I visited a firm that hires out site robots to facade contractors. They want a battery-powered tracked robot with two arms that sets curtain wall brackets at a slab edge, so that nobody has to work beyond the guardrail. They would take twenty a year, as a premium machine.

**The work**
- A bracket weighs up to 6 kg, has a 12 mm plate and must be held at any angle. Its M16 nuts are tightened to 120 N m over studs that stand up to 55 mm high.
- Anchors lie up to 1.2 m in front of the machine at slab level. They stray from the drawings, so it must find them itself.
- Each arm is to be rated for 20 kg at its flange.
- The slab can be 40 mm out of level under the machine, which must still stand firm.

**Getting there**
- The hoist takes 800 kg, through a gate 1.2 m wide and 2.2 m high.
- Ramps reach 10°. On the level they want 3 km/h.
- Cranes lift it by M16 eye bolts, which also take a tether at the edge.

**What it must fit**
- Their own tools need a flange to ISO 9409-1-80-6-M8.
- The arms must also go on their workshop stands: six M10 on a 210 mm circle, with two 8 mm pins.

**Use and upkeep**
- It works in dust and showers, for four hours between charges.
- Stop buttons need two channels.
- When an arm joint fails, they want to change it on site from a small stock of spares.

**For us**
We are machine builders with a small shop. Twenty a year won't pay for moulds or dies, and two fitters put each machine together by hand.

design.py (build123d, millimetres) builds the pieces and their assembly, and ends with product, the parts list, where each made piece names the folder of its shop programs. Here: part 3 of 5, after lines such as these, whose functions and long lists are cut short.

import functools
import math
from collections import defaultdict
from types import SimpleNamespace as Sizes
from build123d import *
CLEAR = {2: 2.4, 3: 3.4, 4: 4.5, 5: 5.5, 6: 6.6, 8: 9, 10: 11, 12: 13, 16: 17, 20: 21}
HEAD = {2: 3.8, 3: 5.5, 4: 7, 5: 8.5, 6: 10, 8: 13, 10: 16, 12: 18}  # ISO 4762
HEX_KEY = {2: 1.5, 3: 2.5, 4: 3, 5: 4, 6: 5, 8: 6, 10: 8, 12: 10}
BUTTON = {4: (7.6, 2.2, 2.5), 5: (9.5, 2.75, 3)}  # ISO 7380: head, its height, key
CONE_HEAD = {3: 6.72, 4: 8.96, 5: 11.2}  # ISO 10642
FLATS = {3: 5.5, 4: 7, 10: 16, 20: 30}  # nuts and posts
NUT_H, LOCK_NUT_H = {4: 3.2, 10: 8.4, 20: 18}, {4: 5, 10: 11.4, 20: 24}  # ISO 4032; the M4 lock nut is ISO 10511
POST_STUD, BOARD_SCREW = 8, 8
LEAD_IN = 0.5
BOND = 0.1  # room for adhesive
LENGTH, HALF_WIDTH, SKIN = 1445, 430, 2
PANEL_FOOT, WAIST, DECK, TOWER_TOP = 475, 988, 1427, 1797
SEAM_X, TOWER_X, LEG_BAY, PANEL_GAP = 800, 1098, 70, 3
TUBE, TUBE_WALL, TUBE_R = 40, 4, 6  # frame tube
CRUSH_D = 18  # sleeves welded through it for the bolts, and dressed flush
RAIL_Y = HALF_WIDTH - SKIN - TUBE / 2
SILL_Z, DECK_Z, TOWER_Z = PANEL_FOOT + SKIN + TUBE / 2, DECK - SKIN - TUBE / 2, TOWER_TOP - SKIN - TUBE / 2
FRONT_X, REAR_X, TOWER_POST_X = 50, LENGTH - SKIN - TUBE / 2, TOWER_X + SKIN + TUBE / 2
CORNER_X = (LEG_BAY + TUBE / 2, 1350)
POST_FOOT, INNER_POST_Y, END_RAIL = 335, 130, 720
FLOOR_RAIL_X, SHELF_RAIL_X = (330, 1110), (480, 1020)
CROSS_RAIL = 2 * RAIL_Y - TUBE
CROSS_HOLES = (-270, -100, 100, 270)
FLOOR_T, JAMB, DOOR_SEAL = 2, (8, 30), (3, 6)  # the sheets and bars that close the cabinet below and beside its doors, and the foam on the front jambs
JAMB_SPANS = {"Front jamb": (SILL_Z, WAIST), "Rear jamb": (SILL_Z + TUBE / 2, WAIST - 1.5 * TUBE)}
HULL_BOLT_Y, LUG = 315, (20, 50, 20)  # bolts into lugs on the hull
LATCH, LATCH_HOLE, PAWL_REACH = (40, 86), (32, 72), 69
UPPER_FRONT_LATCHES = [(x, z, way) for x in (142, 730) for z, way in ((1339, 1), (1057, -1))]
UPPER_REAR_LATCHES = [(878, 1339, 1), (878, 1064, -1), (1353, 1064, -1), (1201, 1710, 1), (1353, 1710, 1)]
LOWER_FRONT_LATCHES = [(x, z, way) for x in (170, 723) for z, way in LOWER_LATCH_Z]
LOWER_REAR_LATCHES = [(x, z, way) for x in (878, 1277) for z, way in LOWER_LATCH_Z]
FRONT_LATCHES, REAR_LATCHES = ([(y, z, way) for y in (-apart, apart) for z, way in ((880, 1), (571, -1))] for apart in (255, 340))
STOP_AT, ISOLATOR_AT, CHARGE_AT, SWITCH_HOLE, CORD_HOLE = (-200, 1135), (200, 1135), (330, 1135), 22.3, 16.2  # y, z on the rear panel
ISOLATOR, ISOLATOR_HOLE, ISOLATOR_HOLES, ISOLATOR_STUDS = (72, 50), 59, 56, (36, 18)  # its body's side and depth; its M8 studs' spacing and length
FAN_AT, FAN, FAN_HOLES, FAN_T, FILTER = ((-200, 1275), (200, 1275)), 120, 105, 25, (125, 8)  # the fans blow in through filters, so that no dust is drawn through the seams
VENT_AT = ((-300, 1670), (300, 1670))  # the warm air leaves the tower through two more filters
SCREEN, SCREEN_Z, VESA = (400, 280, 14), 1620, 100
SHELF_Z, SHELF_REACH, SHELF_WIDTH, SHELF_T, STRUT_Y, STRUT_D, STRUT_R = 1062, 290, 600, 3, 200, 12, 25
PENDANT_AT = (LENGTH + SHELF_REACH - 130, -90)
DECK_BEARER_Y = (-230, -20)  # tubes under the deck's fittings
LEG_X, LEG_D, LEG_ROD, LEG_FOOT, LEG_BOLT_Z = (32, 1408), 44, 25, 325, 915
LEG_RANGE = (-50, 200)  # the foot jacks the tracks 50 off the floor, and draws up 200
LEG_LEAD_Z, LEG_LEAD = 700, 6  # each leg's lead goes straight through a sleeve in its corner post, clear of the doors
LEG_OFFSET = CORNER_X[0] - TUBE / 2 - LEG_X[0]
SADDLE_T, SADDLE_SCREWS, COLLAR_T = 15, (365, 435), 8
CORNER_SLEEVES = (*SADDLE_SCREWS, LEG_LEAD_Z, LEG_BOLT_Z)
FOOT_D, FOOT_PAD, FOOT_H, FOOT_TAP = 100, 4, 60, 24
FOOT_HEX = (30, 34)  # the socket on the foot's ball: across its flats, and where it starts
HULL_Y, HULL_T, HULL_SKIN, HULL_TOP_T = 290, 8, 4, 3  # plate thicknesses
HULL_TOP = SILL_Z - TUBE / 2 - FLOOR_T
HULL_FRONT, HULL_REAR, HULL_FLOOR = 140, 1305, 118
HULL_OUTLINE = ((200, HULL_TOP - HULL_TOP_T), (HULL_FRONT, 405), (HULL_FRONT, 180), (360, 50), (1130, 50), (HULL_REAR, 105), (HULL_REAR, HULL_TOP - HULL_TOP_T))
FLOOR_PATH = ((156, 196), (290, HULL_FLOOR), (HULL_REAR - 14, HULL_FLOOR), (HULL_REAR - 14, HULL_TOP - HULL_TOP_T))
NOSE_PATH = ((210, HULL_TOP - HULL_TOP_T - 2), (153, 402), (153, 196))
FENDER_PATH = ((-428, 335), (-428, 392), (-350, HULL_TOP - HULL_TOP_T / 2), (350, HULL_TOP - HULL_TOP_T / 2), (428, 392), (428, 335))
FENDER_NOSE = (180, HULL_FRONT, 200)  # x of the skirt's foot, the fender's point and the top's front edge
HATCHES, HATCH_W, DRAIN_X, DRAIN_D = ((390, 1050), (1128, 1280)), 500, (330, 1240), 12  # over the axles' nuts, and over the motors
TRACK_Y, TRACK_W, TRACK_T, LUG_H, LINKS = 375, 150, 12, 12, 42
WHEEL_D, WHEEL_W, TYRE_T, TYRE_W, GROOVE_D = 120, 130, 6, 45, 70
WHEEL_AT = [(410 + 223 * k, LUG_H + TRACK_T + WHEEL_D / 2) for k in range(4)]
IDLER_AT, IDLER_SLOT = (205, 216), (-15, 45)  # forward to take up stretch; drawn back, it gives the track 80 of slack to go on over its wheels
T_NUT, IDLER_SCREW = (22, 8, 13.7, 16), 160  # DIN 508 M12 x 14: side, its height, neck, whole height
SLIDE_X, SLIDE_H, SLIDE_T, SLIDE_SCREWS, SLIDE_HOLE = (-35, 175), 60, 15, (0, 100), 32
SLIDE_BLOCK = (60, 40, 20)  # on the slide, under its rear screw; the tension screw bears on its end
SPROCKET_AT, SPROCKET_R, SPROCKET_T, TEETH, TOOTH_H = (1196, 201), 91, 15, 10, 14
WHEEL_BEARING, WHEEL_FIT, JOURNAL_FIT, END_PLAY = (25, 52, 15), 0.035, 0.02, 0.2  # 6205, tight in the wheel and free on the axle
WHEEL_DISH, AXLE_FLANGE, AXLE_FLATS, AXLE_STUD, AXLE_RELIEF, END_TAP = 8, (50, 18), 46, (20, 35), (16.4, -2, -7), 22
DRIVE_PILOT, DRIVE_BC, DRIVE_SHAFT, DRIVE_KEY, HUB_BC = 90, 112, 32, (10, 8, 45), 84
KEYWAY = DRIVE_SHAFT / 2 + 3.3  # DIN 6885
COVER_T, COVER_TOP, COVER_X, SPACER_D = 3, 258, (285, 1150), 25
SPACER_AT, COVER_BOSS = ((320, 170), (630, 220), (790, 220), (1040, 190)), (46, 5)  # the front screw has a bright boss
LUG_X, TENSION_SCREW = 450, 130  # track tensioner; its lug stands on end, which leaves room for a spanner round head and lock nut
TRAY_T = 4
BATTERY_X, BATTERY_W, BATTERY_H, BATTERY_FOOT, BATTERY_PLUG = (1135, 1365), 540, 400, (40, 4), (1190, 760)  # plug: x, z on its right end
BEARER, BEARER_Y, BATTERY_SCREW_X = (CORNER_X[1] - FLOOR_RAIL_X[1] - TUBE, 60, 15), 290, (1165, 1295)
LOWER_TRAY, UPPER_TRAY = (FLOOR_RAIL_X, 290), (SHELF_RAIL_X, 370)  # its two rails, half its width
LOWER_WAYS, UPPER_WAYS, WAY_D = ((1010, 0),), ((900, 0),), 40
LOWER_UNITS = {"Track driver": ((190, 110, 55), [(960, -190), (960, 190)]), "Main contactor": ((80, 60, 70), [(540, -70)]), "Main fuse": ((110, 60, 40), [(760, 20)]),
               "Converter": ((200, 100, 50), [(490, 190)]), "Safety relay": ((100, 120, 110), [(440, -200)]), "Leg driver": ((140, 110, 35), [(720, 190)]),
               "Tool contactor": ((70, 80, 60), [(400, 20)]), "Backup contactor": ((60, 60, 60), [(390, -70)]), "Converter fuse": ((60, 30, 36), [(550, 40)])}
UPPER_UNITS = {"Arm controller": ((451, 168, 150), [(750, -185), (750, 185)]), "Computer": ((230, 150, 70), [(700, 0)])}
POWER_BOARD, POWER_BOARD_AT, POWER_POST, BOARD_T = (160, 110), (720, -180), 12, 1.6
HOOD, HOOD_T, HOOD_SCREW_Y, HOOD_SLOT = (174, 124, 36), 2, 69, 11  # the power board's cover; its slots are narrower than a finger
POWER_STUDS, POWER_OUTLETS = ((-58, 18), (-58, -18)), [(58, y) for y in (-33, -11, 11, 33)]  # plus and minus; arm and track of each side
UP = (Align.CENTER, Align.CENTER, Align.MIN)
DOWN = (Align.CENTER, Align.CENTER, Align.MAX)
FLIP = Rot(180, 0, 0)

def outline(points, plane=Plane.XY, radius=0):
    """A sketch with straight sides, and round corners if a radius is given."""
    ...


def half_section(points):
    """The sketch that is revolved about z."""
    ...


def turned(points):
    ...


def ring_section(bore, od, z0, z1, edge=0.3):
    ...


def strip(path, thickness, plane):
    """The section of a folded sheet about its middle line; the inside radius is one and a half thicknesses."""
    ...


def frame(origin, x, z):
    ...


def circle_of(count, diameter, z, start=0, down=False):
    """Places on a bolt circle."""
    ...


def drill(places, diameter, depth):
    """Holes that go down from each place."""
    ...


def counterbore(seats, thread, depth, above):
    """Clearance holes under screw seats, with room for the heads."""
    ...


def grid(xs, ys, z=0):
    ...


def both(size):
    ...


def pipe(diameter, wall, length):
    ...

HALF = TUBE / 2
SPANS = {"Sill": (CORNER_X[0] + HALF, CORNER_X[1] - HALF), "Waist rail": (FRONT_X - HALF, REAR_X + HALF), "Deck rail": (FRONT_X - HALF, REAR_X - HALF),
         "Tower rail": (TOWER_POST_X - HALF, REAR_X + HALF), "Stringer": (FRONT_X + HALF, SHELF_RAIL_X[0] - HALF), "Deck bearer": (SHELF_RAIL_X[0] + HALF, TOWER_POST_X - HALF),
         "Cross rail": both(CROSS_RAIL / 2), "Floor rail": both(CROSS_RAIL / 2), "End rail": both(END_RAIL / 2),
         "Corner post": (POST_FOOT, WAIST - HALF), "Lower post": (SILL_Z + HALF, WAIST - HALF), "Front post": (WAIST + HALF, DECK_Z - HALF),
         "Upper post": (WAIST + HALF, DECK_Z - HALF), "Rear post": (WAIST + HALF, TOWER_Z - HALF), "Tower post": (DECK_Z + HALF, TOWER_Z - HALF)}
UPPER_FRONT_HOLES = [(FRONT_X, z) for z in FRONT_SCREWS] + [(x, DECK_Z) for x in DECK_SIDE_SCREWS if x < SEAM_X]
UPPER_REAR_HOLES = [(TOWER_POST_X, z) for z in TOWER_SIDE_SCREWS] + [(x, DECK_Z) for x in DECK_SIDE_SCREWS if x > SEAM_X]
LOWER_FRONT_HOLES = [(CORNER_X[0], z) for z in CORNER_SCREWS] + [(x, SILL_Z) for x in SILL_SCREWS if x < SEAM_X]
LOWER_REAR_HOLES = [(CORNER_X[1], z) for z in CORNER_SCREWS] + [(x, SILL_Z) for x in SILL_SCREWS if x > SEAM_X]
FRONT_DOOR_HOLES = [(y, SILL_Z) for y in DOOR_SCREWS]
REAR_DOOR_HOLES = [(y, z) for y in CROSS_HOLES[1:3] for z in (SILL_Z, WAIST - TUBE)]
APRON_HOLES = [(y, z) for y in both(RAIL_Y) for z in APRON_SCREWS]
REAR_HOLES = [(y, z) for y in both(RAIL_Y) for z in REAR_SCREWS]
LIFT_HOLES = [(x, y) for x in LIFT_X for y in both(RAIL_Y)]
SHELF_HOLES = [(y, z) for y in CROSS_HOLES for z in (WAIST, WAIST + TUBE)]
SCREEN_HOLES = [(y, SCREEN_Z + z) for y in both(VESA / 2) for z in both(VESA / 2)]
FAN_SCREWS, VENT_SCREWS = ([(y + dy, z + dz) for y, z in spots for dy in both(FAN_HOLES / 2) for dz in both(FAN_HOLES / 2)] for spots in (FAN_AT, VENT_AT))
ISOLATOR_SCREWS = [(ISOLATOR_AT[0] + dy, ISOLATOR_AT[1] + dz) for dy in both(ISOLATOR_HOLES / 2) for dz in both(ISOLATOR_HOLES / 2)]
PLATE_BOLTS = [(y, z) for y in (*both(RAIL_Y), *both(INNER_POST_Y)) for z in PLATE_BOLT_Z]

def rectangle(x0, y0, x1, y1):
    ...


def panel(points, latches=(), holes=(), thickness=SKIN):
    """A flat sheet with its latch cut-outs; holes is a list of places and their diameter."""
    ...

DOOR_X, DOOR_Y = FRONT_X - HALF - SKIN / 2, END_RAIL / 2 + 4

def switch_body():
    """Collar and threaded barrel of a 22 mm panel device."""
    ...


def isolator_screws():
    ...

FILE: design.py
def make_isolator():
    """Its body lies behind the panel, and its knob is drawn fast to it"""
    (side, deep), (apart, stud) = ISOLATOR, ISOLATOR_STUDS
    with BuildPart() as isolator:
        with BuildSketch(Plane.XY.offset(-SKIN)):
            RectangleRounded(side, side, 6)
        extrude(amount=-deep)
        revolve(half_section([(0, -SKIN), (ISOLATOR_HOLE - 1, -SKIN), (ISOLATOR_HOLE - 1, 10, 2), (0, 10)]), Axis.Z)
        with Locations((0, 0, 10)):
            Box(14, 52, 18, align=UP)
        with Locations(*grid(both(apart / 2), [0], -SKIN - deep)):
            Cylinder(4, stud, align=DOWN)
        drill(isolator_screws(), 4, 12)
    return isolator.part


def make_charge_socket():
    """With its cap on."""
    return turned([*switch_body(), (26, 11), (26, 13), (31, 13, 1), (31, 27, 2), (0, 27)])


def make_contact_block():
    """Ring nut and contacts behind the panel."""
    with BuildPart() as block:
        with Locations((0, 0, -SKIN)):
            Cylinder(14.5, 13, align=DOWN)
        with Locations((0, 0, -SKIN - 13)):
            Box(30, 38, 32, align=DOWN)
        drill([Pos(0, 0, -SKIN)], 22, 12)
    return block.part


def make_fan():
    """Its blades are drawn fast to its case"""
    with BuildPart() as fan:
        with BuildSketch():
            RectangleRounded(FAN, FAN, 6)
            Circle(FAN / 2 - 3, mode=Mode.SUBTRACT)
            Circle(22)
        extrude(amount=-FAN_T)
        with Locations(*[place * Rot(55, 0, 0) for place in circle_of(7, 78, -FAN_T / 2)]):
            Box(38, 24, 1.5)
        drill(grid(both(FAN_HOLES / 2), both(FAN_HOLES / 2)), 4, FAN_T)
    return fan.part


def make_fan_filter():
    """Rain louvres over a filter mat; the mat is left out"""
    side, thick = FILTER
    with BuildPart() as louvre:
        with BuildSketch():
            RectangleRounded(side, side, 6)
        extrude(amount=thick)
        with Locations(*[place * Rot(45, 0, 0) for place in grid([0], range(-44, 45, 11), thick / 2)]):
            Box(94, 5.5, 2.5 * thick, mode=Mode.SUBTRACT)
        drill(grid(both(FAN_HOLES / 2), both(FAN_HOLES / 2), thick), CLEAR[4], thick)
    return louvre.part


# ================================================================ electrics
def unit_screws(size):
    """Large units have four screws, small ones two."""
    return grid(both(size[0] / 2 + 7), both(size[1] / 2 - 12) if size[1] > 120 else [0], 2)


def cased_unit(size):
    """A bought unit in its case: a foot at each end, ribs on top and its terminals toward +x. All are drawn alike"""
    long, wide, tall = size
    with BuildPart() as unit:
        Box(long + 28, wide, 2, align=UP)
        Box(long, wide, tall, align=UP)
        with Locations((0, 0, tall)):
            with GridLocations(0, wide / 5, 1, 4):
                Box(long - 20, wide / 12, 5, align=DOWN, mode=Mode.SUBTRACT)
        with Locations((long / 2, 0, tall - 16)):
            Box(4, wide * 0.6, 14, mode=Mode.SUBTRACT)
        drill(unit_screws(size), CLEAR[4], 2)
    return unit.part


def power_board_holes(z):
    return grid((*both(POWER_BOARD[0] / 2 - 6), 0), both(POWER_BOARD[1] / 2 - 6), z)


def make_power_board():
    with BuildPart() as board:
        Box(*POWER_BOARD, BOARD_T, align=UP)
        drill(power_board_holes(BOARD_T), 4.2, BOARD_T)
    return board.part


def hood_screws(z):
    return grid([0], both(HOOD_SCREW_Y), z)


def make_board_cover():
    """Keeps fingers and dropped parts off the power board. With the four plugs drawn it lifts and slides off the studs' leads."""
    long, wide, tall = HOOD
    with BuildPart() as hood:
        with BuildSketch():
            RectangleRounded(long, wide, 2 * HOOD_T)
        extrude(amount=tall)
        with BuildSketch():
            SlotCenterToCenter(2 * HOOD_SCREW_Y, 16, rotation=90)
        extrude(amount=2 * HOOD_T)
        with BuildSketch():
            RectangleRounded(long - 2 * HOOD_T, wide - 2 * HOOD_T, HOOD_T)
        extrude(amount=tall - HOOD_T, mode=Mode.SUBTRACT)
        with BuildSketch():
            with Locations(*[(x + 14, y) for x, y in POWER_STUDS]):
                Rectangle(long / 2, HOOD_SLOT, align=(Align.MAX, Align.CENTER))
            with Locations(*POWER_OUTLETS):
                RectangleRounded(26, HOOD_SLOT, 2)
        extrude(amount=tall, mode=Mode.SUBTRACT)
        with Locations(*grid(range(-60, 61, 15), [0], tall / 2)):
            Box(3, wide, 20, mode=Mode.SUBTRACT)  # vents
        drill(hood_screws(2 * HOOD_T), CLEAR[4], 2 * HOOD_T)
    return hood.part


def tray_screws(tray):
    return [(x, y) for x in tray[0] for y in CROSS_HOLES[1:3]] if tray is LOWER_TRAY else [(x, y) for x in tray[0] for y in CROSS_HOLES[::3]]


def equipment_tray(tray, units, ways, more=()):
    (front, back), half = tray
    tapped = [(x + p.position.X, y + p.position.Y) for size, places in units.values() for x, y in places for p in unit_screws(size)]
    return panel(rectangle(front - HALF, -half, back + HALF, half), holes=[(tray_screws(tray), CLEAR[4]), (tapped + list(more), 4), (ways, WAY_D)], thickness=TRAY_T)


def make_lower_tray():
    return equipment_tray(LOWER_TRAY, LOWER_UNITS, LOWER_WAYS, [tuple(Vector(POWER_BOARD_AT) + p.position)[:2] for p in power_board_holes(0) + hood_screws(0)])


def make_upper_tray():
    return equipment_tray(UPPER_TRAY, UPPER_UNITS, UPPER_WAYS)


def make_grommet():
    bore, rim, top = WAY_D - 8, WAY_D + 6, TRAY_T + 3
    return turned([(bore, top, 0.6), (rim, top, 0.6), (rim, TRAY_T), (WAY_D, TRAY_T), (WAY_D, 0), (rim, 0), (rim, -3, 0.6), (bore, -3, 0.6)])


def make_lead_grommet():
    """Seals a leg's lead in each end of its sleeve; it is drawn nearly as it is squeezed"""
    plug = CLEAR[10] + 0.1
    return turned([(LEG_LEAD, 2), (CRUSH_D - 2, 2, 0.6), (CRUSH_D - 2, 0), (plug, 0), (plug, -8, 1), (LEG_LEAD, -8)])


def make_cable_gland():
    """M16 x 1.5; it grips the pendant's cord."""
    with BuildPart() as gland:
        revolve(half_section([(10, -8), (16, -8, 0.6), (16, 18), (12, 23), (6, 23), (6, 12), (10, 10)]), Axis.Z)
        for z, tall in ((0, 5), (8, 10)):
            extrude(hexagon(19, z), tall)
        drill([Pos(0, 0, 23)], 6, 31)
    return gland.part


def make_gland_nut():
    with BuildPart() as nut:
        extrude(hexagon(22, -SKIN), -5)
        drill([Pos(0, 0, -SKIN)], 16, 5)
    return nut.part


def battery_screws(z):
    return grid(BATTERY_SCREW_X, both(BEARER_Y), z)


def make_battery():
    """It stands on z = 0, with a foot at each end, two recessed handles toward the door, two M10 for lifting eyes and a socket for its plug."""
    (front, back), (foot, thick) = BATTERY_X, BATTERY_FOOT
    with BuildPart() as battery:
        with BuildSketch():
            with Locations(((front + back) / 2, 0)):
                RectangleRounded(back - front, BATTERY_W, 10)
        extrude(amount=BATTERY_H)
        with Locations(((BATTERY_SCREW_X[0] + BATTERY_SCREW_X[1]) / 2, 0)):
            Box(170, BATTERY_W + 2 * foot, thick, align=UP)
        with Locations(*grid([back], both(150), BATTERY_H / 2)):
            Box(50, 130, 90, mode=Mode.SUBTRACT)
            with Locations((-8, 0, 0)):
                Cylinder(7, 130, rotation=(90, 0, 0))
        with Locations((BATTERY_PLUG[0], BATTERY_W / 2, BATTERY_PLUG[1] - SILL_Z - HALF)):
            Box(56, 50, 26)
        drill(grid([(front + back) / 2], both(200), BATTERY_H), 10, 20)
        drill(battery_screws(thick), CLEAR[8], thick)
    return battery.part


# ================================================================ legs; z = 0 is the floor and +x points to the frame
LEG_TOP = WAIST - HALF


def make_leg_actuator():
    """In-line screw actuator: its head bears under the waist rail."""
    with BuildPart() as case:
        revolve(half_section([(LEG_ROD + 0.1, LEG_FOOT), (LEG_D, LEG_FOOT, 2), (LEG_D, LEG_TOP), (0, LEG_TOP), (0, LEG_FOOT + 425), (LEG_ROD + 0.1, LEG_FOOT + 425)]), Axis.Z)
        with Locations((0, 0, LEG_BOLT_Z)):
            Box(LEG_OFFSET, 30, 40, align=(Align.MIN, Align.CENTER, Align.CENTER))
        counterbore([frame((8 - LEG_D / 2, 0, LEG_BOLT_Z), (0, 1, 0), (-1, 0, 0))], 10, 80, 10)
    return case.part


def make_leg_rod():
    return turned([(0, FOOT_H - 22), (16, FOOT_H - 22, 1), (16, FOOT_H), (LEG_ROD, FOOT_H, 0.5), (LEG_ROD, LEG_FOOT + 220), (0, LEG_FOOT + 220)])


def foot_section():
    return [(0, FOOT_PAD), (FOOT_D, FOOT_PAD, 1), (FOOT_D, 14, 2), (44, 20), (40, 26, 1), (25, 26), (22, 28.7), (16, 31.5), (16, FOOT_HEX[1]), (0, FOOT_HEX[1])]


def make_foot():
    """Its plate swivels on a ball under the rod's socket, and so lies flat on a sloping floor; plate, ball and socket are drawn as one"""
    with BuildPart() as foot:
        revolve(half_section(foot_section()), Axis.Z)
        extrude(hexagon(*FOOT_HEX), FOOT_H - FOOT_HEX[1])
        drill([Pos(0, 0, FOOT_H)], 16, FOOT_TAP)
    return foot.part


def make_foot_pad():
    with BuildPart() as pad:
        Cylinder(FOOT_D / 2 - 2, FOOT_PAD, align=UP)
    return pad.part

def saddle_screws(x):
    """They come through the corner post from its far side."""
    return [frame((x, 0, z), (0, 1, 0), (1, 0, 0)) for z in SADDLE_SCREWS]


def collar_screws(z):
    return grid([LEG_OFFSET - SADDLE_T / 2], both(12), z)


COLLAR_Z = PANEL_FOOT - COLLAR_T


def make_leg_saddle():
    with BuildPart() as saddle:
        with Locations((LEG_OFFSET - SADDLE_T / 2, 0, POST_FOOT)):
            Box(SADDLE_T, TUBE, COLLAR_Z - POST_FOOT, align=UP)
        drill(saddle_screws(LEG_OFFSET), 10, SADDLE_T)
        drill(collar_screws(COLLAR_Z), 5, 16)
    return saddle.part


def make_leg_collar():
    with BuildPart() as collar:
        with BuildSketch():
            Circle(LEG_D / 2 + 7)
            Rectangle(LEG_OFFSET, TUBE, align=(Align.MIN, Align.CENTER))
            Circle(LEG_D / 2 + 0.2, mode=Mode.SUBTRACT)
        extrude(amount=COLLAR_T)
        drill(collar_screws(COLLAR_T), CLEAR[5], COLLAR_T)
    return collar.part


# ================================================================ undercarriage
def drive_screws(z):
    return circle_of(6, DRIVE_BC, z)


def make_hull_side():
    with BuildPart() as side:
        with BuildSketch():
            add(outline(HULL_OUTLINE))
            with Locations(*WHEEL_AT):
                Circle(CLEAR[20] / 2, mode=Mode.SUBTRACT)
            with Locations(*[(IDLER_AT[0] + sum(IDLER_SLOT) / 2 + x, IDLER_AT[1]) for x in SLIDE_SCREWS]):
                RectangleRounded(IDLER_SLOT[1] - IDLER_SLOT[0] + T_NUT[0] + 2, T_NUT[2] + 0.5, 1, mode=Mode.SUBTRACT)
            with Locations(SPROCKET_AT):
                Circle(DRIVE_PILOT / 2 + 0.25, mode=Mode.SUBTRACT)
        extrude(amount=HULL_T, dir=(0, 0, 1))
        drill([Pos(SPROCKET_AT) * place for place in drive_screws(HULL_T)], CLEAR[8], HULL_T)
        drill([Pos(x, z, HULL_T) for x, z in SPACER_AT], CLEAR[8], HULL_T)
    return side.part


def make_hull_floor():
    with BuildPart() as floor:
        extrude(strip(FLOOR_PATH, HULL_SKIN, Plane.XZ), HULL_Y - HULL_T, both=True)
        drill(grid(DRAIN_X, [0], HULL_FLOOR + HULL_SKIN / 2), DRAIN_D, HULL_SKIN)
    return floor.part


def make_hull_nose():
    with BuildPart() as nose:
        extrude(strip(NOSE_PATH, HULL_SKIN, Plane.XZ), HULL_Y - HULL_T, both=True)
    return nose.part


def straights(path, thickness):
    """The flat stretches of a folded sheet's middle line: where each starts and ends."""
    points = [Vector(p) for p in path]
    ways = [(b - a).normalized() for a, b in zip(points, points[1:])]
    taken = [0, *[2 * thickness * math.tan(math.radians(a.get_angle(b)) / 2) for a, b in zip(ways, ways[1:])], 0]
    return [(points[k] + way * taken[k], points[k + 1] - way * taken[k + 1]) for k, way in enumerate(ways)]


def hatches(z):
    with BuildSketch(Plane.XY.offset(z)) as sketch:
        for front, back in HATCHES:
            with Locations(((front + back) / 2, 0)):
                RectangleRounded(back - front, HATCH_W, 30)
    return sketch.sketch


def make_hull_top():
    """Top plate with two hatches; its sides are folded down as fenders and come to a point in front."""
    skirt, point, top = FENDER_NOSE
    fronts = [(skirt, point), (point, top), (top, top), (top, point), (point, skirt)]
    with BuildPart() as plate:
        extrude(strip(FENDER_PATH, HULL_TOP_T, Plane.YZ.offset(point)), HULL_REAR - point, dir=(1, 0, 0))
        for (a, b), (first, last) in zip(straights(FENDER_PATH, HULL_TOP_T), fronts):
            along, length = Vector(0, (b - a).X, (b - a).Y), (b - a).length
            before, after = 4.5 * (first > point), 4.5 * (last > point)  # the cut runs on through the bends
            scrap = dict.fromkeys([(point - 1, -before), (first, -before), (first, 0), (last, length), (last, length + after), (point - 1, length + after)])
            extrude(outline(list(scrap), Plane((0, a.X, a.Y), x_dir=(1, 0, 0), z_dir=Vector(1, 0, 0).cross(along))), 6, both=True, mode=Mode.SUBTRACT)
        extrude(hatches(HULL_TOP), HULL_TOP_T, dir=(0, 0, -1), mode=Mode.SUBTRACT)
        drill(grid(FLOOR_RAIL_X, both(HULL_BOLT_Y), HULL_TOP), CLEAR[10], HULL_TOP_T)
    return plate.part


def make_hull_lug():
    """Four take the frame's bolts; in two more a screw pushes the idler's slide forward."""
    with BuildPart() as lug:
        Box(*LUG, align=DOWN)
        drill([Pos()], 10, LUG[2])
    return lug.part


# On wheel, axle and sprocket hub, z = 0 is the hull's outer face
WHEEL_IN = TRACK_Y - HULL_Y - WHEEL_W / 2
WHEEL_OUT = WHEEL_IN + WHEEL_W
BEARING_Z = (WHEEL_IN + WHEEL_DISH, WHEEL_OUT - WHEEL_DISH - 8 - WHEEL_BEARING[2])
AXLE_END = BEARING_Z[1] + WHEEL_BEARING[2] + END_PLAY


def journal_section():
    journal = WHEEL_BEARING[0] - JOURNAL_FIT
    return [(journal, AXLE_END, LEAD_IN), (journal, BEARING_Z[0]), (32, BEARING_Z[0])]


def axle_section(relief=True):
    (stud, length), (neck, start, end) = AXLE_STUD, AXLE_RELIEF
    flange = [(32, AXLE_FLANGE[1]), (AXLE_FLANGE[0], AXLE_FLANGE[1], 0.5), (AXLE_FLANGE[0], 0, 0.5)]
    return [(0, AXLE_END), *journal_section(), *flange, (stud, 0), *[(stud, start), (neck, start), (neck, end), (stud, end)] * relief, (stud, -length, 1.5), (0, -length)]


def make_stub_axle():
    """Two flats on its flange hold it against the lock nut."""
    with BuildPart() as axle:
        revolve(half_section(axle_section()), Axis.Z)
        drill([Pos(0, 0, AXLE_END)], 10, END_TAP)
        with Locations(*circle_of(2, AXLE_FLATS, 0)):
            Box(10, AXLE_FLANGE[0], AXLE_FLANGE[1], align=(Align.MIN, Align.CENTER, Align.MIN), mode=Mode.SUBTRACT)
    return axle.part


def idler_axle_section():
    collar, top, spigot = 42, SLIDE_T + 9, SLIDE_HOLE - 0.3
    return [(CLEAR[12], AXLE_END), *journal_section(), (32, top), (collar, top, 0.5), (collar, SLIDE_T, 0.5), (spigot, SLIDE_T), (spigot, 3, 1), (CLEAR[12], 3)]


def make_idler_axle():
    """Its collar is fillet welded to the slide. A screw right through it draws a T-nut up in the hull's slot, so that the track is tensioned from outside."""
    return turned(idler_axle_section())


def make_idler_slide():
    """Covers both of the hull's slots wherever the track is taut; its holes clear the T-nuts' necks"""
    return panel(rectangle(SLIDE_X[0], -SLIDE_H / 2, SLIDE_X[1], SLIDE_H / 2), holes=[([(x, 0) for x in SLIDE_SCREWS], SLIDE_HOLE)], thickness=SLIDE_T)


BLOCK_END = SLIDE_BLOCK[0] - SLIDE_BLOCK[1] / 2


def make_slide_block():
    with BuildPart() as block:
        with Locations((BLOCK_END, 0, 0)):
            Box(*SLIDE_BLOCK, align=(Align.MAX, Align.CENTER, Align.MIN))
        drill([Pos(0, 0, SLIDE_BLOCK[2])], CLEAR[12], SLIDE_BLOCK[2])
    return block.part


def wheel_section(groove=True):
    rim, seat, dish = WHEEL_D - 2 * TYRE_T - BOND, WHEEL_BEARING[1] - WHEEL_FIT, 90
    inner, outer = BEARING_Z[0] + WHEEL_BEARING[2], BEARING_Z[1]
    middle = [(rim, WHEEL_OUT - TYRE_W), (GROOVE_D, WHEEL_OUT - TYRE_W), (GROOVE_D, WHEEL_IN + TYRE_W), (rim, WHEEL_IN + TYRE_W)]
    return [(seat - 7, outer), (seat, outer), (seat, WHEEL_OUT - WHEEL_DISH, LEAD_IN), (dish - 8, WHEEL_OUT - WHEEL_DISH), (dish, WHEEL_OUT), (rim, WHEEL_OUT, 1),
            *middle * groove, (rim, WHEEL_IN, 1), (dish, WHEEL_IN), (dish - 8, WHEEL_IN + WHEEL_DISH),
            (seat, WHEEL_IN + WHEEL_DISH, LEAD_IN), (seat, inner), (seat - 7, inner)]


def make_road_wheel():
    """Twin rims; the track's guide horns run between them."""
    return turned(wheel_section())


def make_tyre():
    return pipe(WHEEL_D, TYRE_T, TYRE_W)


def end_washer_section(thread=10):
    """The step bears on a bearing's inner ring; on a sprocket's hub the washer lies on its flat face."""
    return [(CLEAR[thread], 0), (33, 0), (33, 1), (44, 1), (44, 6, 1.5), (CLEAR[thread], 6)]


def make_end_washer():
    return turned(end_washer_section())


def make_idler_washer():
    return turned(end_washer_section(12))


def make_t_nut():
    """The top of its neck is z = 0."""
    side, foot, neck, tall = T_NUT
    with BuildPart() as nut:
        Box(side, neck, tall, align=DOWN)
        with Locations((0, 0, -tall)):
            Box(side, side, foot, align=UP)
        drill([Pos()], 12, tall)
    return nut.part


SPROCKET_Z = TRACK_Y - HULL_Y - SPROCKET_T / 2
HUB_Z = (22, SPROCKET_Z + SPROCKET_T)
KEY_Z = (HUB_Z[0] + HUB_Z[1]) / 2


def hub_section():
    return [(DRIVE_SHAFT, HUB_Z[1], LEAD_IN), (60, HUB_Z[1], 1), (60, SPROCKET_Z), (104, SPROCKET_Z, 0.5), (104, SPROCKET_Z - 14, 0.5), (60, SPROCKET_Z - 14), (60, HUB_Z[0], 1),
            (DRIVE_SHAFT, HUB_Z[0], 1)]


def make_sprocket_hub():
    with BuildPart() as hub:
        revolve(half_section(hub_section()), Axis.Z)
        with Locations((0, 0, KEY_Z)):
            Box(KEYWAY, DRIVE_KEY[0], 100, align=(Align.MIN, Align.CENTER, Align.CENTER), mode=Mode.SUBTRACT)
        drill(circle_of(5, HUB_BC, SPROCKET_Z), 10, 14)
    return hub.part


def make_sprocket():
    with BuildPart() as sprocket:
        with BuildSketch():
            Circle(SPROCKET_R)
            with PolarLocations(SPROCKET_R, TEETH):
                Polygon((-4, -13), (TOOTH_H, -5), (TOOTH_H, 5), (-4, 13), align=None)
            fillet(vertices(), 3)
            Circle(30.25, mode=Mode.SUBTRACT)
        extrude(amount=SPROCKET_T)
        drill(circle_of(5, HUB_BC, SPROCKET_T), CLEAR[10], SPROCKET_T)
    return sprocket.part


def make_track_motor():
    """Brushless motor, brake and planetary gear in one; its pilot stands in the hull's side."""
    with BuildPart() as motor:
        revolve(half_section([(40.1, 6), (DRIVE_PILOT, 6, 1), (DRIVE_PILOT, -HULL_T), (130, -HULL_T), (130, -30), (120, -32), (120, -100), (0, -100), (0, -40), (40.1, -40)]), Axis.Z)
        with BuildSketch(Plane.XY.offset(-100)):
            Rectangle(110, 110)
            chamfer(vertices(), 12)
        extrude(amount=-100)
        with Locations((0, 0, -200)):
            Cylinder(48, 32, align=DOWN)
        drill(drive_screws(-HULL_T), 8, 16)
    return motor.part


def key_outline():
    with BuildSketch(frame((DRIVE_SHAFT / 2 - 5, 0, KEY_Z), (0, 0, 1), (1, 0, 0))) as sketch:
        SlotOverall(DRIVE_KEY[2], DRIVE_KEY[0])
    return sketch.sketch


def make_track_motor_shaft():
    with BuildPart() as shaft:
        revolve(half_section([(0, -39.5), (40, -39.5), (40, HUB_Z[0]), (DRIVE_SHAFT - 0.02, HUB_Z[0]), (DRIVE_SHAFT - 0.02, HUB_Z[1] - 1, 1), (0, HUB_Z[1] - 1)]), Axis.Z)
        extrude(key_outline(), 10, dir=(1, 0, 0), mode=Mode.SUBTRACT)
        drill([Pos(0, 0, HUB_Z[1])], 10, 22)
    return shaft.part


def make_drive_key():
    with BuildPart() as key:
        extrude(key_outline(), DRIVE_KEY[1], dir=(1, 0, 0))
    return key.part


def track_line(grow):
    """The track's way round sprocket, idler and road wheels, so far outside their rims."""
    wheels = [(SPROCKET_AT, SPROCKET_R), (IDLER_AT, WHEEL_D / 2), (WHEEL_AT[0], WHEEL_D / 2), (WHEEL_AT[-1], WHEEL_D / 2)]
    leave = [math.atan2(b[1] - a[1], b[0] - a[0]) - math.acos((ra - rb) / math.dist(a, b)) for (a, ra), (b, rb) in zip(wheels, wheels[1:] + wheels[:1])]

    def rim(k, angle):
        (x, z), radius = wheels[k % 4]
        return x + (radius + grow) * math.cos(angle), z + (radius + grow) * math.sin(angle)

    with BuildLine() as line:
        for k in range(4):
            wrap = (leave[k] - leave[k - 1]) % math.tau
            ThreePointArc(rim(k, leave[k - 1]), rim(k, leave[k - 1] + wrap / 2), rim(k, leave[k]))
            Line(rim(k, leave[k]), rim(k + 1, leave[k]))
    return Wire(line.edges())


@functools.cache
def track_links():
    """A place for each half link on the belt's middle line, y pointing inward; the first is a hole on the sprocket's rearmost tooth."""
    line = track_line(TRACK_T / 2)
    first = line.param_at_point((SPROCKET_AT[0] + SPROCKET_R + TRACK_T / 2, SPROCKET_AT[1], 0))
    way = math.copysign(1, line.tangent_at(first).Y)
    spots = [(first + k / (2 * LINKS)) % 1 for k in range(2 * LINKS)]
    return [frame(line.position_at(u), line.tangent_at(u) * way, (0, 0, 1)) for u in spots]


def make_track():
    """Rubber track, flat in the product's (x, z): a hole for each tooth, a pair of horns between holes, and staggered tread lugs."""
    holes, bars, half = track_links()[::2], track_links()[1::2], TRACK_T / 2
    with BuildPart() as lug:
        extrude(outline([(-18, 2 - half), (-11, -half - LUG_H), (11, -half - LUG_H), (18, 2 - half)]), TRACK_W / 2 - 13, dir=(0, 0, 1))
    with BuildPart() as horn:
        extrude(outline([(-13, half - 3), (13, half - 3), (5, half + 18), (-5, half + 18)]), 4, both=True)
    with BuildPart() as track:
        extrude(Face(track_line(TRACK_T), [track_line(0)]), TRACK_W / 2, both=True)
        add([place * Pos(0, 0, 13) * lug.part for place in bars] + [place * Pos(0, 0, -TRACK_W / 2) * lug.part for place in holes]
            + [place * Pos(0, 0, z) * horn.part for place in bars for z in both(14)])
        with Locations(*holes):
            Box(32, TRACK_T + 8, SPROCKET_T + 4, mode=Mode.SUBTRACT)
        split(bisect_by=Plane.XZ, keep=Keep.BOTTOM)  # the lugs give where they meet the floor
    return track.part


COVER_Z = WHEEL_OUT + 4


def make_track_cover():
    """The blue side plate inside the track, scalloped round the road wheels."""
    front, rear = COVER_X
    with BuildPart() as cover:
        with BuildSketch():
            add(outline([(front, COVER_TOP), (front, 160), (front + 55, 118), (rear - 20, 118), (rear, 200), (rear - 70, COVER_TOP)], radius=10))
            with Locations(*WHEEL_AT):
                Circle(WHEEL_D / 2 + 4, mode=Mode.SUBTRACT)
            with Locations(*SPACER_AT):
                Circle(CLEAR[8] / 2, mode=Mode.SUBTRACT)
        extrude(amount=COVER_T, dir=(0, 0, 1))
    return cover.part


def cover_boss_section():
    return [(CLEAR[8], 0), (COVER_BOSS[0], 0, 0.3), (COVER_BOSS[0], COVER_BOSS[1], 1.5), (CLEAR[8], COVER_BOSS[1])]


def make_cover_boss():
    return turned(cover_boss_section())


def spacer_section():
    return [(0, 0), (SPACER_D, 0, 0.5), (SPACER_D, COVER_Z, 0.5), (0, COVER_Z)]


def make_cover_spacer():
    with BuildPart() as spacer:
        revolve(half_section(spacer_section()), Axis.Z)
        drill([Pos(0, 0, COVER_Z), FLIP], 8, END_TAP)
    return spacer.part


# ================================================================ standard parts
def hexagon(flats, z=0):
    with BuildSketch(Plane.XY.offset(z)) as sketch:
        RegularPolygon(flats / 2, 6, major_radius=False)
    return sketch.sketch


def make_cap_screw(thread, length):
    with BuildPart() as screw:
        revolve(half_section([(0, -length), (thread, -length, min(0.12 * thread, 0.6)), (thread, 0), (HEAD[thread], 0), (HEAD[thread], thread, 0.1 * thread), (0, thread)]), Axis.Z)
        extrude(hexagon(HEX_KEY[thread], thread), -0.55 * thread, mode=Mode.SUBTRACT)
    return screw.part


def make_button_screw(thread, length):
    head, tall, key = BUTTON[thread]
    with BuildPart() as screw:
        revolve(half_section([(0, -length), (thread, -length, 0.12 * thread), (thread, 0), (head, 0), (head, 0.15 * tall), (0.9 * head, 0.4 * tall), (0.7 * head, 0.75 * tall),
                              (0.4 * head, tall), (0, tall)]), Axis.Z)
        extrude(hexagon(key, tall), -0.7 * tall, mode=Mode.SUBTRACT)
    return screw.part


def make_countersunk_screw(thread, length):
    head = CONE_HEAD[thread]
    with BuildPart() as screw:
        revolve(half_section([(0, -length), (thread, -length, 0.1 * thread), (thread, (thread - head) / 2), (head, 0), (0, 0)]), Axis.Z)
        extrude(hexagon({3: 2, 4: 2.5, 5: 3}[thread]), -0.44 * thread, mode=Mode.SUBTRACT)
    return screw.part


def make_hexagon_screw(thread, length):
    with BuildPart() as screw:
        revolve(half_section([(0, -length), (thread, -length, 0.6), (thread, 0), (0, 0)]), Axis.Z)
        extrude(hexagon(FLATS[thread]), 0.64 * thread)
    return screw.part


def make_set_screw(thread, length):
    with BuildPart() as screw:
        revolve(half_section([(0, -length), (thread, -length, 0.6), (thread, 0), (0, 0)]), Axis.Z)
        extrude(hexagon(thread / 2), -thread / 2, mode=Mode.SUBTRACT)
    return screw.part


def make_nut(thread, locking=False):
    with BuildPart() as nut:
        extrude(hexagon(FLATS[thread]), NUT_H[thread])
        if locking:
            Cylinder(0.47 * FLATS[thread], LOCK_NUT_H[thread], align=UP)
        drill([Pos(0, 0, LOCK_NUT_H[thread])], thread, LOCK_NUT_H[thread])
    return nut.part


def make_board_post(thread, tall):
    """Male-female hexagon standoff."""
    with BuildPart() as post:
        extrude(hexagon(FLATS[thread]), tall)
        Cylinder(thread / 2, POST_STUD, align=DOWN)
        drill([Pos(0, 0, tall)], thread, POST_STUD)
    return post.part


def make_dowel(diameter, length):
    return turned([(0, 0), (diameter, 0, diameter / 10), (diameter, length, diameter / 10), (0, length)])


def make_bearing_ring(bore, od, width, inner):
    """The row of balls is drawn as a bead in the outer ring, which runs in the inner ring's groove"""
    split_at, ball = bore + 0.32 * (od - bore), (od - bore) / 4
    with BuildPart() as ring:
        revolve(half_section(ring_section(bore, split_at, 0, width) if inner else ring_section(split_at + 0.2, od, 0, width)), Axis.Z)
        with Locations((0, 0, width / 2)):
            Torus((bore + od) / 4, ball / 2 + 0.1 * inner, mode=Mode.SUBTRACT if inner else Mode.ADD)
    return ring.part


# ================================================================ where each copy stands, what it moves with, and when it goes in
PLACES, BODIES, JOINS, JOINTS, COUPLES, DRIVES, CABLES, GROUPS = defaultdict(list), defaultdict(list, frame=[]), [], [], [], [], [], []
X, Y, Z = Vector(1, 0, 0), Vector(0, 1, 0), Vector(0, 0, 1)


def numbers(vector):
    return [round(v, 4) for v in vector]


def z_of(place):
    return Plane(place).z_dir


def x_of(place):
    return Plane(place).x_dir


def copy_of(name, place, body="frame"):
    PLACES[name].append(place)
    BODIES[body].append(f"{name}-{len(PLACES[name])}")
    return BODIES[body][-1]


def step(steps, copies, way=None, travel=0, **how):
    steps.append({"put": copies, **({"from": numbers(way), "travel": travel} if way else {}), **how})


def put(steps, name, place, way=None, travel=0, body="frame", **how):
    copy = copy_of(name, place, body)
    step(steps, [copy], way, travel, **how)
    return copy


def put_unit(steps, parts, place, way=None, travel=0):
    """The parts of one bought unit, each with its body."""
    copies = [copy_of(name, place, body) for name, body in parts]
    step(steps, copies, way, travel)
    return copies


def put_group(steps, name, aside, way=None, travel=0, **how):
    """What was built aside goes in as one."""
    GROUPS.append({"group": name, "steps": aside})
    step(steps, [f"@{name}"], way, travel, **how)


def put_along(steps, name, places, travel, body="frame"):
    """Copies that come in along their own axes, one step for each direction."""
    ways = defaultdict(list)
    for place in places:
        ways[tuple(round(v, 4) + 0 for v in z_of(place))].append(copy_of(name, place, body))
    for way, copies in ways.items():
        step(steps, copies, Vector(way), travel)
    return [copy for copies in ways.values() for copy in copies]


def screw(steps, thread, length, places, body="frame", kind="Cap", clear=2):
    return put_along(steps, f"{kind} screw M{thread}x{length}", places, length + clear, body)


def bolt(steps, thread, length, grip, places):
    """Cap screws right through, with lock nuts."""
    screw(steps, thread, length, places)
    put_along(steps, f"Lock nut M{thread}", [place * Pos(0, 0, -grip) * FLIP for place in places], length - grip + 2)


def join(first, second, how):
    JOINS.append([first, second, how])


def joint(name, kind, on, moves, place, span=None):
    JOINTS.append({"name": name, "type": kind, "on": on, "moves": moves, "at": numbers(place.position), "axis": numbers(z_of(place)), **({"range": list(span)} if span else {})})


def drive(name, motor, rated, peak, speed, brake=True):
    DRIVES.append({"joint": name, "by": motor, "rated": rated, "peak": peak, "speed": speed, "brake": brake})


def put_bearing(steps, number, place, way, outer_body, inner_body, travel=40):
    return put_unit(steps, [(f"Bearing {number} outer ring", outer_body), (f"Bearing {number} inner ring", inner_body)], place, way, travel)


def upright(y):
    """For a flat piece drawn in (x, z); its thickness runs from y toward -y."""
    return frame((0, y, 0), X, -Y)


def across(x):
    """For a flat piece drawn in (y, z); its thickness runs from x toward +x."""
    return frame((x, 0, 0), Y, X)


# ---------------------------------------------------------------- undercarriage
def lay_out_hull(steps):
    sides = [put(steps, "Hull side", upright(HULL_T - HULL_Y))]
    floor = put(steps, "Hull floor", Pos(), Y, 50)
    nose = put(steps, "Hull nose", Pos(), Y, 600)
    sides.append(put(steps, "Hull side", upright(HULL_Y), Y, 50))
    top = put(steps, "Hull top", Pos(), Z, 200)
    for side, plate in zip((-1, 1), sides):
        lug = put(steps, "Hull lug", frame((LUG_X, side * (HULL_Y + LUG[1] / 2), IDLER_AT[1]), Z, X), Y * side, 200)
        for piece in (floor, nose, top, lug):
            join(plate, piece, "weld")
        for x in FLOOR_RAIL_X:
            lug = put(steps, "Hull lug", Pos(x, side * HULL_BOLT_Y, HULL_TOP - HULL_TOP_T), -Z, 160)
            join(plate, lug, "weld")
            join(top, lug, "weld")


def lay_out_slide(steps, place, hand):
    out, rear, aside = z_of(place), place * Pos(SLIDE_SCREWS[1], 0, SLIDE_T), []
    for x in SLIDE_SCREWS:
        put(steps, "T-nut", place * Pos(x, 0, 0), path=[numbers(-out * 70), [0, 0, 300 - IDLER_AT[1]], [HATCHES[0][0] + 100 - IDLER_AT[0] - x, 0, 0], [0, 0, 300]])
    slide = put(aside, "Idler slide", place)
    join(put(aside, "Idler axle", place, out, 30), slide, "weld")
    join(put(aside, "Slide block", rear, out, 30), slide, "weld")
    put_group(steps, f"{hand} idler slide with axle", aside, out, 60)
    screw(steps, 12, 50, [rear * Pos(0, 0, SLIDE_BLOCK[2])])


def lay_out_track(steps, side, hand):
    out = Y * side

    def on_hull(x, z):
        return frame((x, side * HULL_Y, z), X, out)

    rear, sprocket_body = on_hull(*SPROCKET_AT), f"{hand} sprocket"
    motor = [copy_of("Track motor", rear), copy_of("Track motor shaft", rear, sprocket_body)]
    step(steps, motor, path=[numbers(-out * 104), [0, 0, 160], numbers(-out * 50), [0, 0, 300]])
    screw(steps, 8, 20, [rear * place for place in drive_screws(0)])
    put(steps, "Drive key", rear, X, 20, sprocket_body)
    aside = []
    put(aside, "Sprocket hub", rear, body=sprocket_body)
    sprocket = put(aside, "Sprocket", rear * Pos(0, 0, SPROCKET_Z), out, 30, sprocket_body)
    screw(aside, 10, 30, [rear * place for place in circle_of(5, HUB_BC, HUB_Z[1])], sprocket_body)
    put_group(steps, f"{hand} sprocket with hub", aside, out, 150)
    put(steps, "End washer", rear * Pos(0, 0, HUB_Z[1] + 6) * FLIP, out, 80, sprocket_body)
    screw(steps, 10, 20, [rear * Pos(0, 0, HUB_Z[1] + 6)], sprocket_body)
    joint(f"{hand} track", "hinge", "frame", sprocket_body, rear * Pos(0, 0, -10) * (FLIP if side > 0 else Pos()))
    drive(f"{hand} track", motor, 110, 300, 560)
    lay_out_slide(steps, on_hull(*IDLER_AT), hand)
    tension = frame((IDLER_AT[0] + SLIDE_SCREWS[1] + BLOCK_END + TENSION_SCREW, side * (HULL_Y + LUG[1] / 2), IDLER_AT[1]), Z, X)
    aside, tyres = [], []
    put(aside, f"Hexagon screw M10x{TENSION_SCREW}", tension)
    put(aside, "Nut M10", tension * Pos(0, 0, LUG_X - tension.position.X), -X, TENSION_SCREW)
    put_group(steps, f"{hand} tension screw", aside, X, TENSION_SCREW - 20)
    for name, spot in [("idler", IDLER_AT), *[(f"road wheel {k + 1}", spot) for k, spot in enumerate(WHEEL_AT)]]:
        place, body, aside = on_hull(*spot), f"{hand} {name}", []
        if name != "idler":
            put(steps, "Stub axle", place, out, 60)
            put(steps, "Lock nut M20", place * Pos(0, 0, -HULL_T) * FLIP, -out, 32)
        wheel = put(aside, "Road wheel", place, body=body)
        for z, seat, way in zip((WHEEL_IN, WHEEL_OUT - TYRE_W), BEARING_Z, (-out, out)):
            tyre = put(aside, "Tyre", place * Pos(0, 0, z), way, 60, body)
            join(tyre, wheel, "glue")
            join(put_bearing(aside, 6205, place * Pos(0, 0, seat), way, body, "frame")[0], wheel, "press")
        tyres.append(tyre)
        put_group(steps, f"{body} with bearings", aside, out, 150)
        washer, thread, length = ("Idler washer", 12, IDLER_SCREW) if name == "idler" else ("End washer", 10, 20)
        put(steps, washer, place * Pos(0, 0, AXLE_END), out, 40)
        screw(steps, thread, length, [place * Pos(0, 0, AXLE_END + 6)])
        joint(body, "hinge", "frame", body, place * Pos(0, 0, WHEEL_IN + WHEEL_W / 2) * (FLIP if side > 0 else Pos()))
    # The endless track is hooked over sprocket and road wheels with the idler drawn back, and levered over the idler last.
    track = put(steps, "Track", upright(side * TRACK_Y), in_place="wound")
    for name, tyre in zip(["idler", *[f"road wheel {k + 1}" for k in range(4)]], tyres):
        COUPLES.append({"follows": f"{hand} {name}", "drive": f"{hand} track", "between": [tyre, sprocket], "belt": track})
    for spot in SPACER_AT:
        put(steps, "Cover spacer", on_hull(*spot), out, 180)
        put(steps, "Cap screw M8x25", on_hull(*spot) * Pos(0, 0, -HULL_T) * FLIP, path=[numbers(-out * 100), [HATCHES[0][0] + 100 - spot[0], 0, 0], [0, 0, 300]])
    put(steps, "Track cover", upright(side * (HULL_Y + COVER_Z) + COVER_T * (side > 0)), out, 40)
    front, *others = [on_hull(*spot) * Pos(0, 0, COVER_Z + COVER_T) for spot in SPACER_AT]
    put(steps, "Cover boss", front, out, 20)
    screw(steps, 8, 25, [front * Pos(0, 0, COVER_BOSS[1])])
    screw(steps, 8, 20, others)


# ---------------------------------------------------------------- frame, legs, electrics and panels
def lay_out_frame(steps):
    """The tubes go into the jig from above, level by level, and each is welded to all that it meets."""
    boxes = []

    def tube(name, axis, middle, face, way=Z):
        start, end = SPANS[name]
        first = Vector(middle) + axis * start
        copy = put(steps, name, frame(first, face, axis), way if boxes else None, 60 if way != Z else 700 if axis == Z else 500)
        low = first - (X + Y + Z - axis) * HALF
        high = low + (X + Y + Z - axis) * TUBE + axis * (end - start)
        for other, other_low, other_high in boxes:
            shared = sorted(min(b, d) - max(a, c) for a, b, c, d in zip(low, high, other_low, other_high))
            if abs(shared[0]) < 0.01 and shared[1] > HALF - 1:
                join(other, copy, "weld")
        boxes.append((copy, low, high))

    def sides(name, axis, x=0, z=0, ys=both(RAIL_Y)):
        for y in ys:
            tube(name, axis, (x, y, z), Y * math.copysign(1, y))

    def cross(z, xs, name="Cross rail", way=Z):
        for x in xs:
            tube(name, Y, (x, 0, z), Z, way)

    sides("Sill", X, z=SILL_Z, ys=[-RAIL_Y])
    cross(SILL_Z, FLOOR_RAIL_X, "Floor rail")
    sides("Sill", X, z=SILL_Z, ys=[RAIL_Y])
    for x in CORNER_X:
        sides("Corner post", Z, x)
    cross(SILL_Z - HALF, CORNER_X[:1])
    cross(SILL_Z, CORNER_X[1:])
    cross(SILL_Z, [FRONT_X], "End rail")
    cross(WAIST - TUBE, CORNER_X[1:])
    soffit = put(steps, "Soffit", Pos(0, 0, WAIST - HALF), Z, 60)
    join(soffit, boxes[-1][0], "weld")
    sides("Lower post", Z, SEAM_X)
    sides("Waist rail", X, z=WAIST)
    cross(WAIST, (FRONT_X, *SHELF_RAIL_X, REAR_X))
    cross(WAIST - TUBE, [FRONT_X], "End rail", -X)
    sides("Stringer", X, z=WAIST, ys=both(INNER_POST_Y))
    sides("Front post", Z, FRONT_X, ys=(*both(RAIL_Y), *both(INNER_POST_Y)))
    sides("Upper post", Z, SEAM_X)
    sides("Rear post", Z, REAR_X)
    cross(WAIST + TUBE, [REAR_X], way=X)
    sides("Deck rail", X, z=DECK_Z)
    cross(DECK_Z, (FRONT_X, SHELF_RAIL_X[0], TOWER_POST_X, REAR_X))
    sides("Stringer", X, z=DECK_Z, ys=both(INNER_POST_Y))
    for y in DECK_BEARER_Y:
        tube("Deck bearer", X, (0, y, DECK_Z), Z)
    sides("Tower post", Z, TOWER_POST_X)
    sides("Tower rail", X, z=TOWER_Z)
    cross(TOWER_Z, (TOWER_POST_X, REAR_X))

    def host(spot):
        return next(copy for copy, low, high in boxes if all(a < v < b for a, v, b in zip(low, spot, high)))

    for x, y in LIFT_HOLES:
        join(put(steps, "Lifting boss", Pos(x, y, DECK_Z - HALF), Z, 45), host((x, y, DECK_Z)), "weld")
    for y in both(BEARER_Y):
        bearer = put(steps, "Battery bearer", Pos(FLOOR_RAIL_X[1] + HALF, y, SILL_Z + HALF), Z, 60)
        for x in (FLOOR_RAIL_X[1], CORNER_X[1]):
            join(bearer, host((x, y, SILL_Z)), "weld")
    sleeves = [((x, y, SILL_Z), Z) for x in FLOOR_RAIL_X for y in both(HULL_BOLT_Y)] + [((FRONT_X, y, z), -X) for y, z in PLATE_BOLTS]
    for middle, way in sleeves + [((x, y, z), X if x > SEAM_X else -X) for x in CORNER_X for y in both(RAIL_Y) for z in CORNER_SLEEVES]:
        join(put(steps, "Crush sleeve", frame(Vector(middle) - way * HALF, Y, way), way, 45), host(middle), "weld")
    for name, x, way, top in (("Front jamb", CORNER_X[0], -1, (FRONT_X, 0, WAIST)), ("Rear jamb", CORNER_X[1], 1, (CORNER_X[1], 0, WAIST - TUBE))):
        for side in (-1, 1):
            bar = put(steps, name, Pos(x + way * (HALF - JAMB[0] / 2), side * (CROSS_RAIL - JAMB[1]) / 2, JAMB_SPANS[name][0]), X, 60)
            for spot in ((x, side * RAIL_Y, LEG_LEAD_Z), top):
                join(bar, host(spot), "weld")
    floor = put(steps, "Cabinet floor", Pos(0, 0, HULL_TOP), -Z, 160)
    for x, y in ((SEAM_X, -RAIL_Y), (SEAM_X, RAIL_Y), (CORNER_X[1], 0)):
        join(floor, host((x, y, SILL_Z)), "weld")


def leg_place(x, y):
    return Pos(x, y, 0) * Rot(0, 0, 180 * (x > SEAM_X))


def lay_out_leg(steps, x, y):
    name = f"{'rear' if x > SEAM_X else 'front'} {'left' if y < 0 else 'right'} leg"
    place, aside = leg_place(x, y), []
    middle = (place * Pos(LEG_OFFSET + HALF, 0, LEG_LEAD_Z)).position
    sleeve = next(k for k, at in enumerate(PLACES["Crush sleeve"], 1) if (at.position - middle).length < TUBE)
    for grommet in put_along(steps, "Lead grommet", [frame(middle + way * HALF, Y, way) for way in (-X, X)], 20):
        join(grommet, f"Crush sleeve-{sleeve}", "press")
    actuator = put_unit(aside, [("Leg actuator", "frame"), ("Leg rod", name)], place)
    put(aside, "Leg collar", place * Pos(0, 0, COLLAR_Z), -Z, 470)
    foot = put(aside, "Foot", place, -Z, 40, name)
    join(put(aside, "Foot pad", place, -Z, 10, name), foot, "glue")
    put_group(steps, f"{name} with foot", aside, -x_of(place), 100)
    screw(steps, 5, 20, [place * seat for seat in collar_screws(PANEL_FOOT)])
    bolt(steps, 10, 110, LEG_D / 2 - 8 + LEG_OFFSET + TUBE, [place * frame((8 - LEG_D / 2, 0, LEG_BOLT_Z), Y, -X)])
    joint(name, "slide", "frame", name, place * Pos(0, 0, LEG_FOOT + 50), LEG_RANGE)
    drive(name, actuator, 6000, 7500, 5, brake=False)


def lay_out_tray(steps, name, tray, z, units, ways, way, lift):
    aside, top = [], z + HALF + TRAY_T
    put(aside, name, Pos(0, 0, z + HALF))
    for spot in ways:
        put(aside, "Grommet", Pos(*spot, z + HALF), Z, 20)
    for unit, (size, spots) in units.items():
        for spot in spots:
            put(aside, unit, Pos(*spot, top), Z, 170)
            screw(aside, 4, 6, [Pos(*spot, top) * place for place in unit_screws(size)])
    if tray is LOWER_TRAY:
        board = Pos(*POWER_BOARD_AT, top)
        put_along(aside, f"Board post M4x{POWER_POST}", [board * place for place in power_board_holes(0)], 14)
        put(aside, "Power board", board * Pos(0, 0, POWER_POST), Z, 120)
        screw(aside, 4, 8, [board * place for place in power_board_holes(POWER_POST + BOARD_T)])
        put(aside, "Board cover", board, Z, 60)
        screw(aside, 4, 8, [board * place for place in hood_screws(2 * HOOD_T)])
    put_group(steps, f"{name.lower()} with units", aside, path=[[0, 0, lift], numbers(way * 1200)])
    screw(steps, 4, 10, [Pos(x, y, top) for x, y in tray_screws(tray)], clear=160)


def lay_out_panel(steps, name, place, out, holes=(), latches=(), face=None, path=None):
    """face: the outer face, in the panel's own two directions."""
    sheet = put(steps, name, place, path=path) if path else put(steps, name, place, out, 60)
    face = face or place * Pos(0, 0, SKIN * (z_of(place).dot(out) > 0))
    screw(steps, 4, 8, [frame((face * Pos(u, v, 0)).position, x_of(face), out) for u, v in holes], kind="Button")
    for u, v, way in latches:
        seat = frame((face * Pos(u, v, 0)).position, Z.cross(out) * way, out)
        hinge = seat * Pos(0, LATCH[1] / 2, 0)
        join(put(steps, "Latch", seat, out, 70, turn={"at": numbers(hinge.position), "axis": numbers(x_of(seat)), "angle": -48}), sheet, "clamp")

def lay_out_panels(steps):
    lay_out_panel(steps, "Apron", across(DOOR_X - SKIN / 2), -X, APRON_HOLES)
    for k, y in enumerate(both(DOOR_Y + 9), 1):
        join(put(steps, "Door seal", Pos(LEG_BAY, y, SILL_Z), -X, 60), f"Front jamb-{k}", "glue")
    lay_out_panel(steps, "Front door", Pos(), -X, FRONT_DOOR_HOLES, FRONT_LATCHES, face=across(DOOR_X - SKIN / 2))
    lay_out_panel(steps, "Rear door", across(CORNER_X[1] + HALF), X, REAR_DOOR_HOLES, REAR_LATCHES)
    for side in (-1, 1):
        place = upright(side * HALF_WIDTH + SKIN * (side < 0))
        lay_out_panel(steps, "Upper front panel", place, Y * side, UPPER_FRONT_HOLES, UPPER_FRONT_LATCHES)
        lay_out_panel(steps, "Upper rear panel", place, Y * side, UPPER_REAR_HOLES, UPPER_REAR_LATCHES)
        lay_out_panel(steps, "Lower front panel", place, Y * side, LOWER_FRONT_HOLES, LOWER_FRONT_LATCHES)
        lay_out_panel(steps, "Lower rear panel", place, Y * side, LOWER_REAR_HOLES, LOWER_REAR_LATCHES)


def lay_out_rear(steps):
    aside, outside, inside = [], across(LENGTH), across(LENGTH - SKIN)
    put(aside, "Rear panel", inside)
    put(aside, "Cable gland", outside * Pos(0, STOP_AT[1], 0), X, 15)
    put(aside, "Gland nut", outside * Pos(0, STOP_AT[1], 0), -X, 15)
    put(aside, "Screen", outside * Pos(0, SCREEN_Z, 0), X, 30)
    screw(aside, 4, 8, [inside * Pos(y, z, 0) * FLIP for y, z in SCREEN_HOLES], kind="Button")
    for spot in FAN_AT:
        put(aside, "Fan", inside * Pos(spot), -X, 30)
        put(aside, "Fan filter", outside * Pos(spot), X, 30)
    screw(aside, 4, 20, [outside * Pos(*spot, FILTER[1]) for spot in FAN_SCREWS], kind="Button")
    for spot in VENT_AT:
        put(aside, "Fan filter", outside * Pos(spot), X, 30)
    screw(aside, 4, 20, [outside * Pos(*spot, FILTER[1]) for spot in VENT_SCREWS], kind="Button")
    put_along(aside, "Lock nut M4", [inside * Pos(spot) * FLIP for spot in VENT_SCREWS], 14)
    put(aside, "Isolator", outside * Pos(ISOLATOR_AT), -X, 40)
    screw(aside, 4, 12, [outside * Pos(spot) for spot in ISOLATOR_SCREWS], kind="Button")
    for name, spot in (("Stop button", STOP_AT), ("Charge socket", CHARGE_AT)):
        put(aside, name, outside * Pos(spot), X, 30)
        put(aside, f"{name} contacts", outside * Pos(spot), -X, 30)
    put_group(steps, "rear panel with controls", aside, X, 80)
    screw(steps, 4, 8, [outside * Pos(spot) for spot in REAR_HOLES], kind="Button")
    aside = []
    shelf = put(aside, "Pendant shelf", Pos())
    for y in both(STRUT_Y):
        join(put(aside, "Shelf strut", Pos(0, y, 0), -Z, 100), shelf, "weld")
    put_group(steps, "shelf with struts", aside, X, 60)
    screw(steps, 4, 12, [across(LENGTH + SHELF_T) * Pos(spot) for spot in SHELF_HOLES], kind="Button")
    join(put(steps, "Pendant", Pos(*PENDANT_AT, SHELF_Z), Z, 60), shelf, "rests")
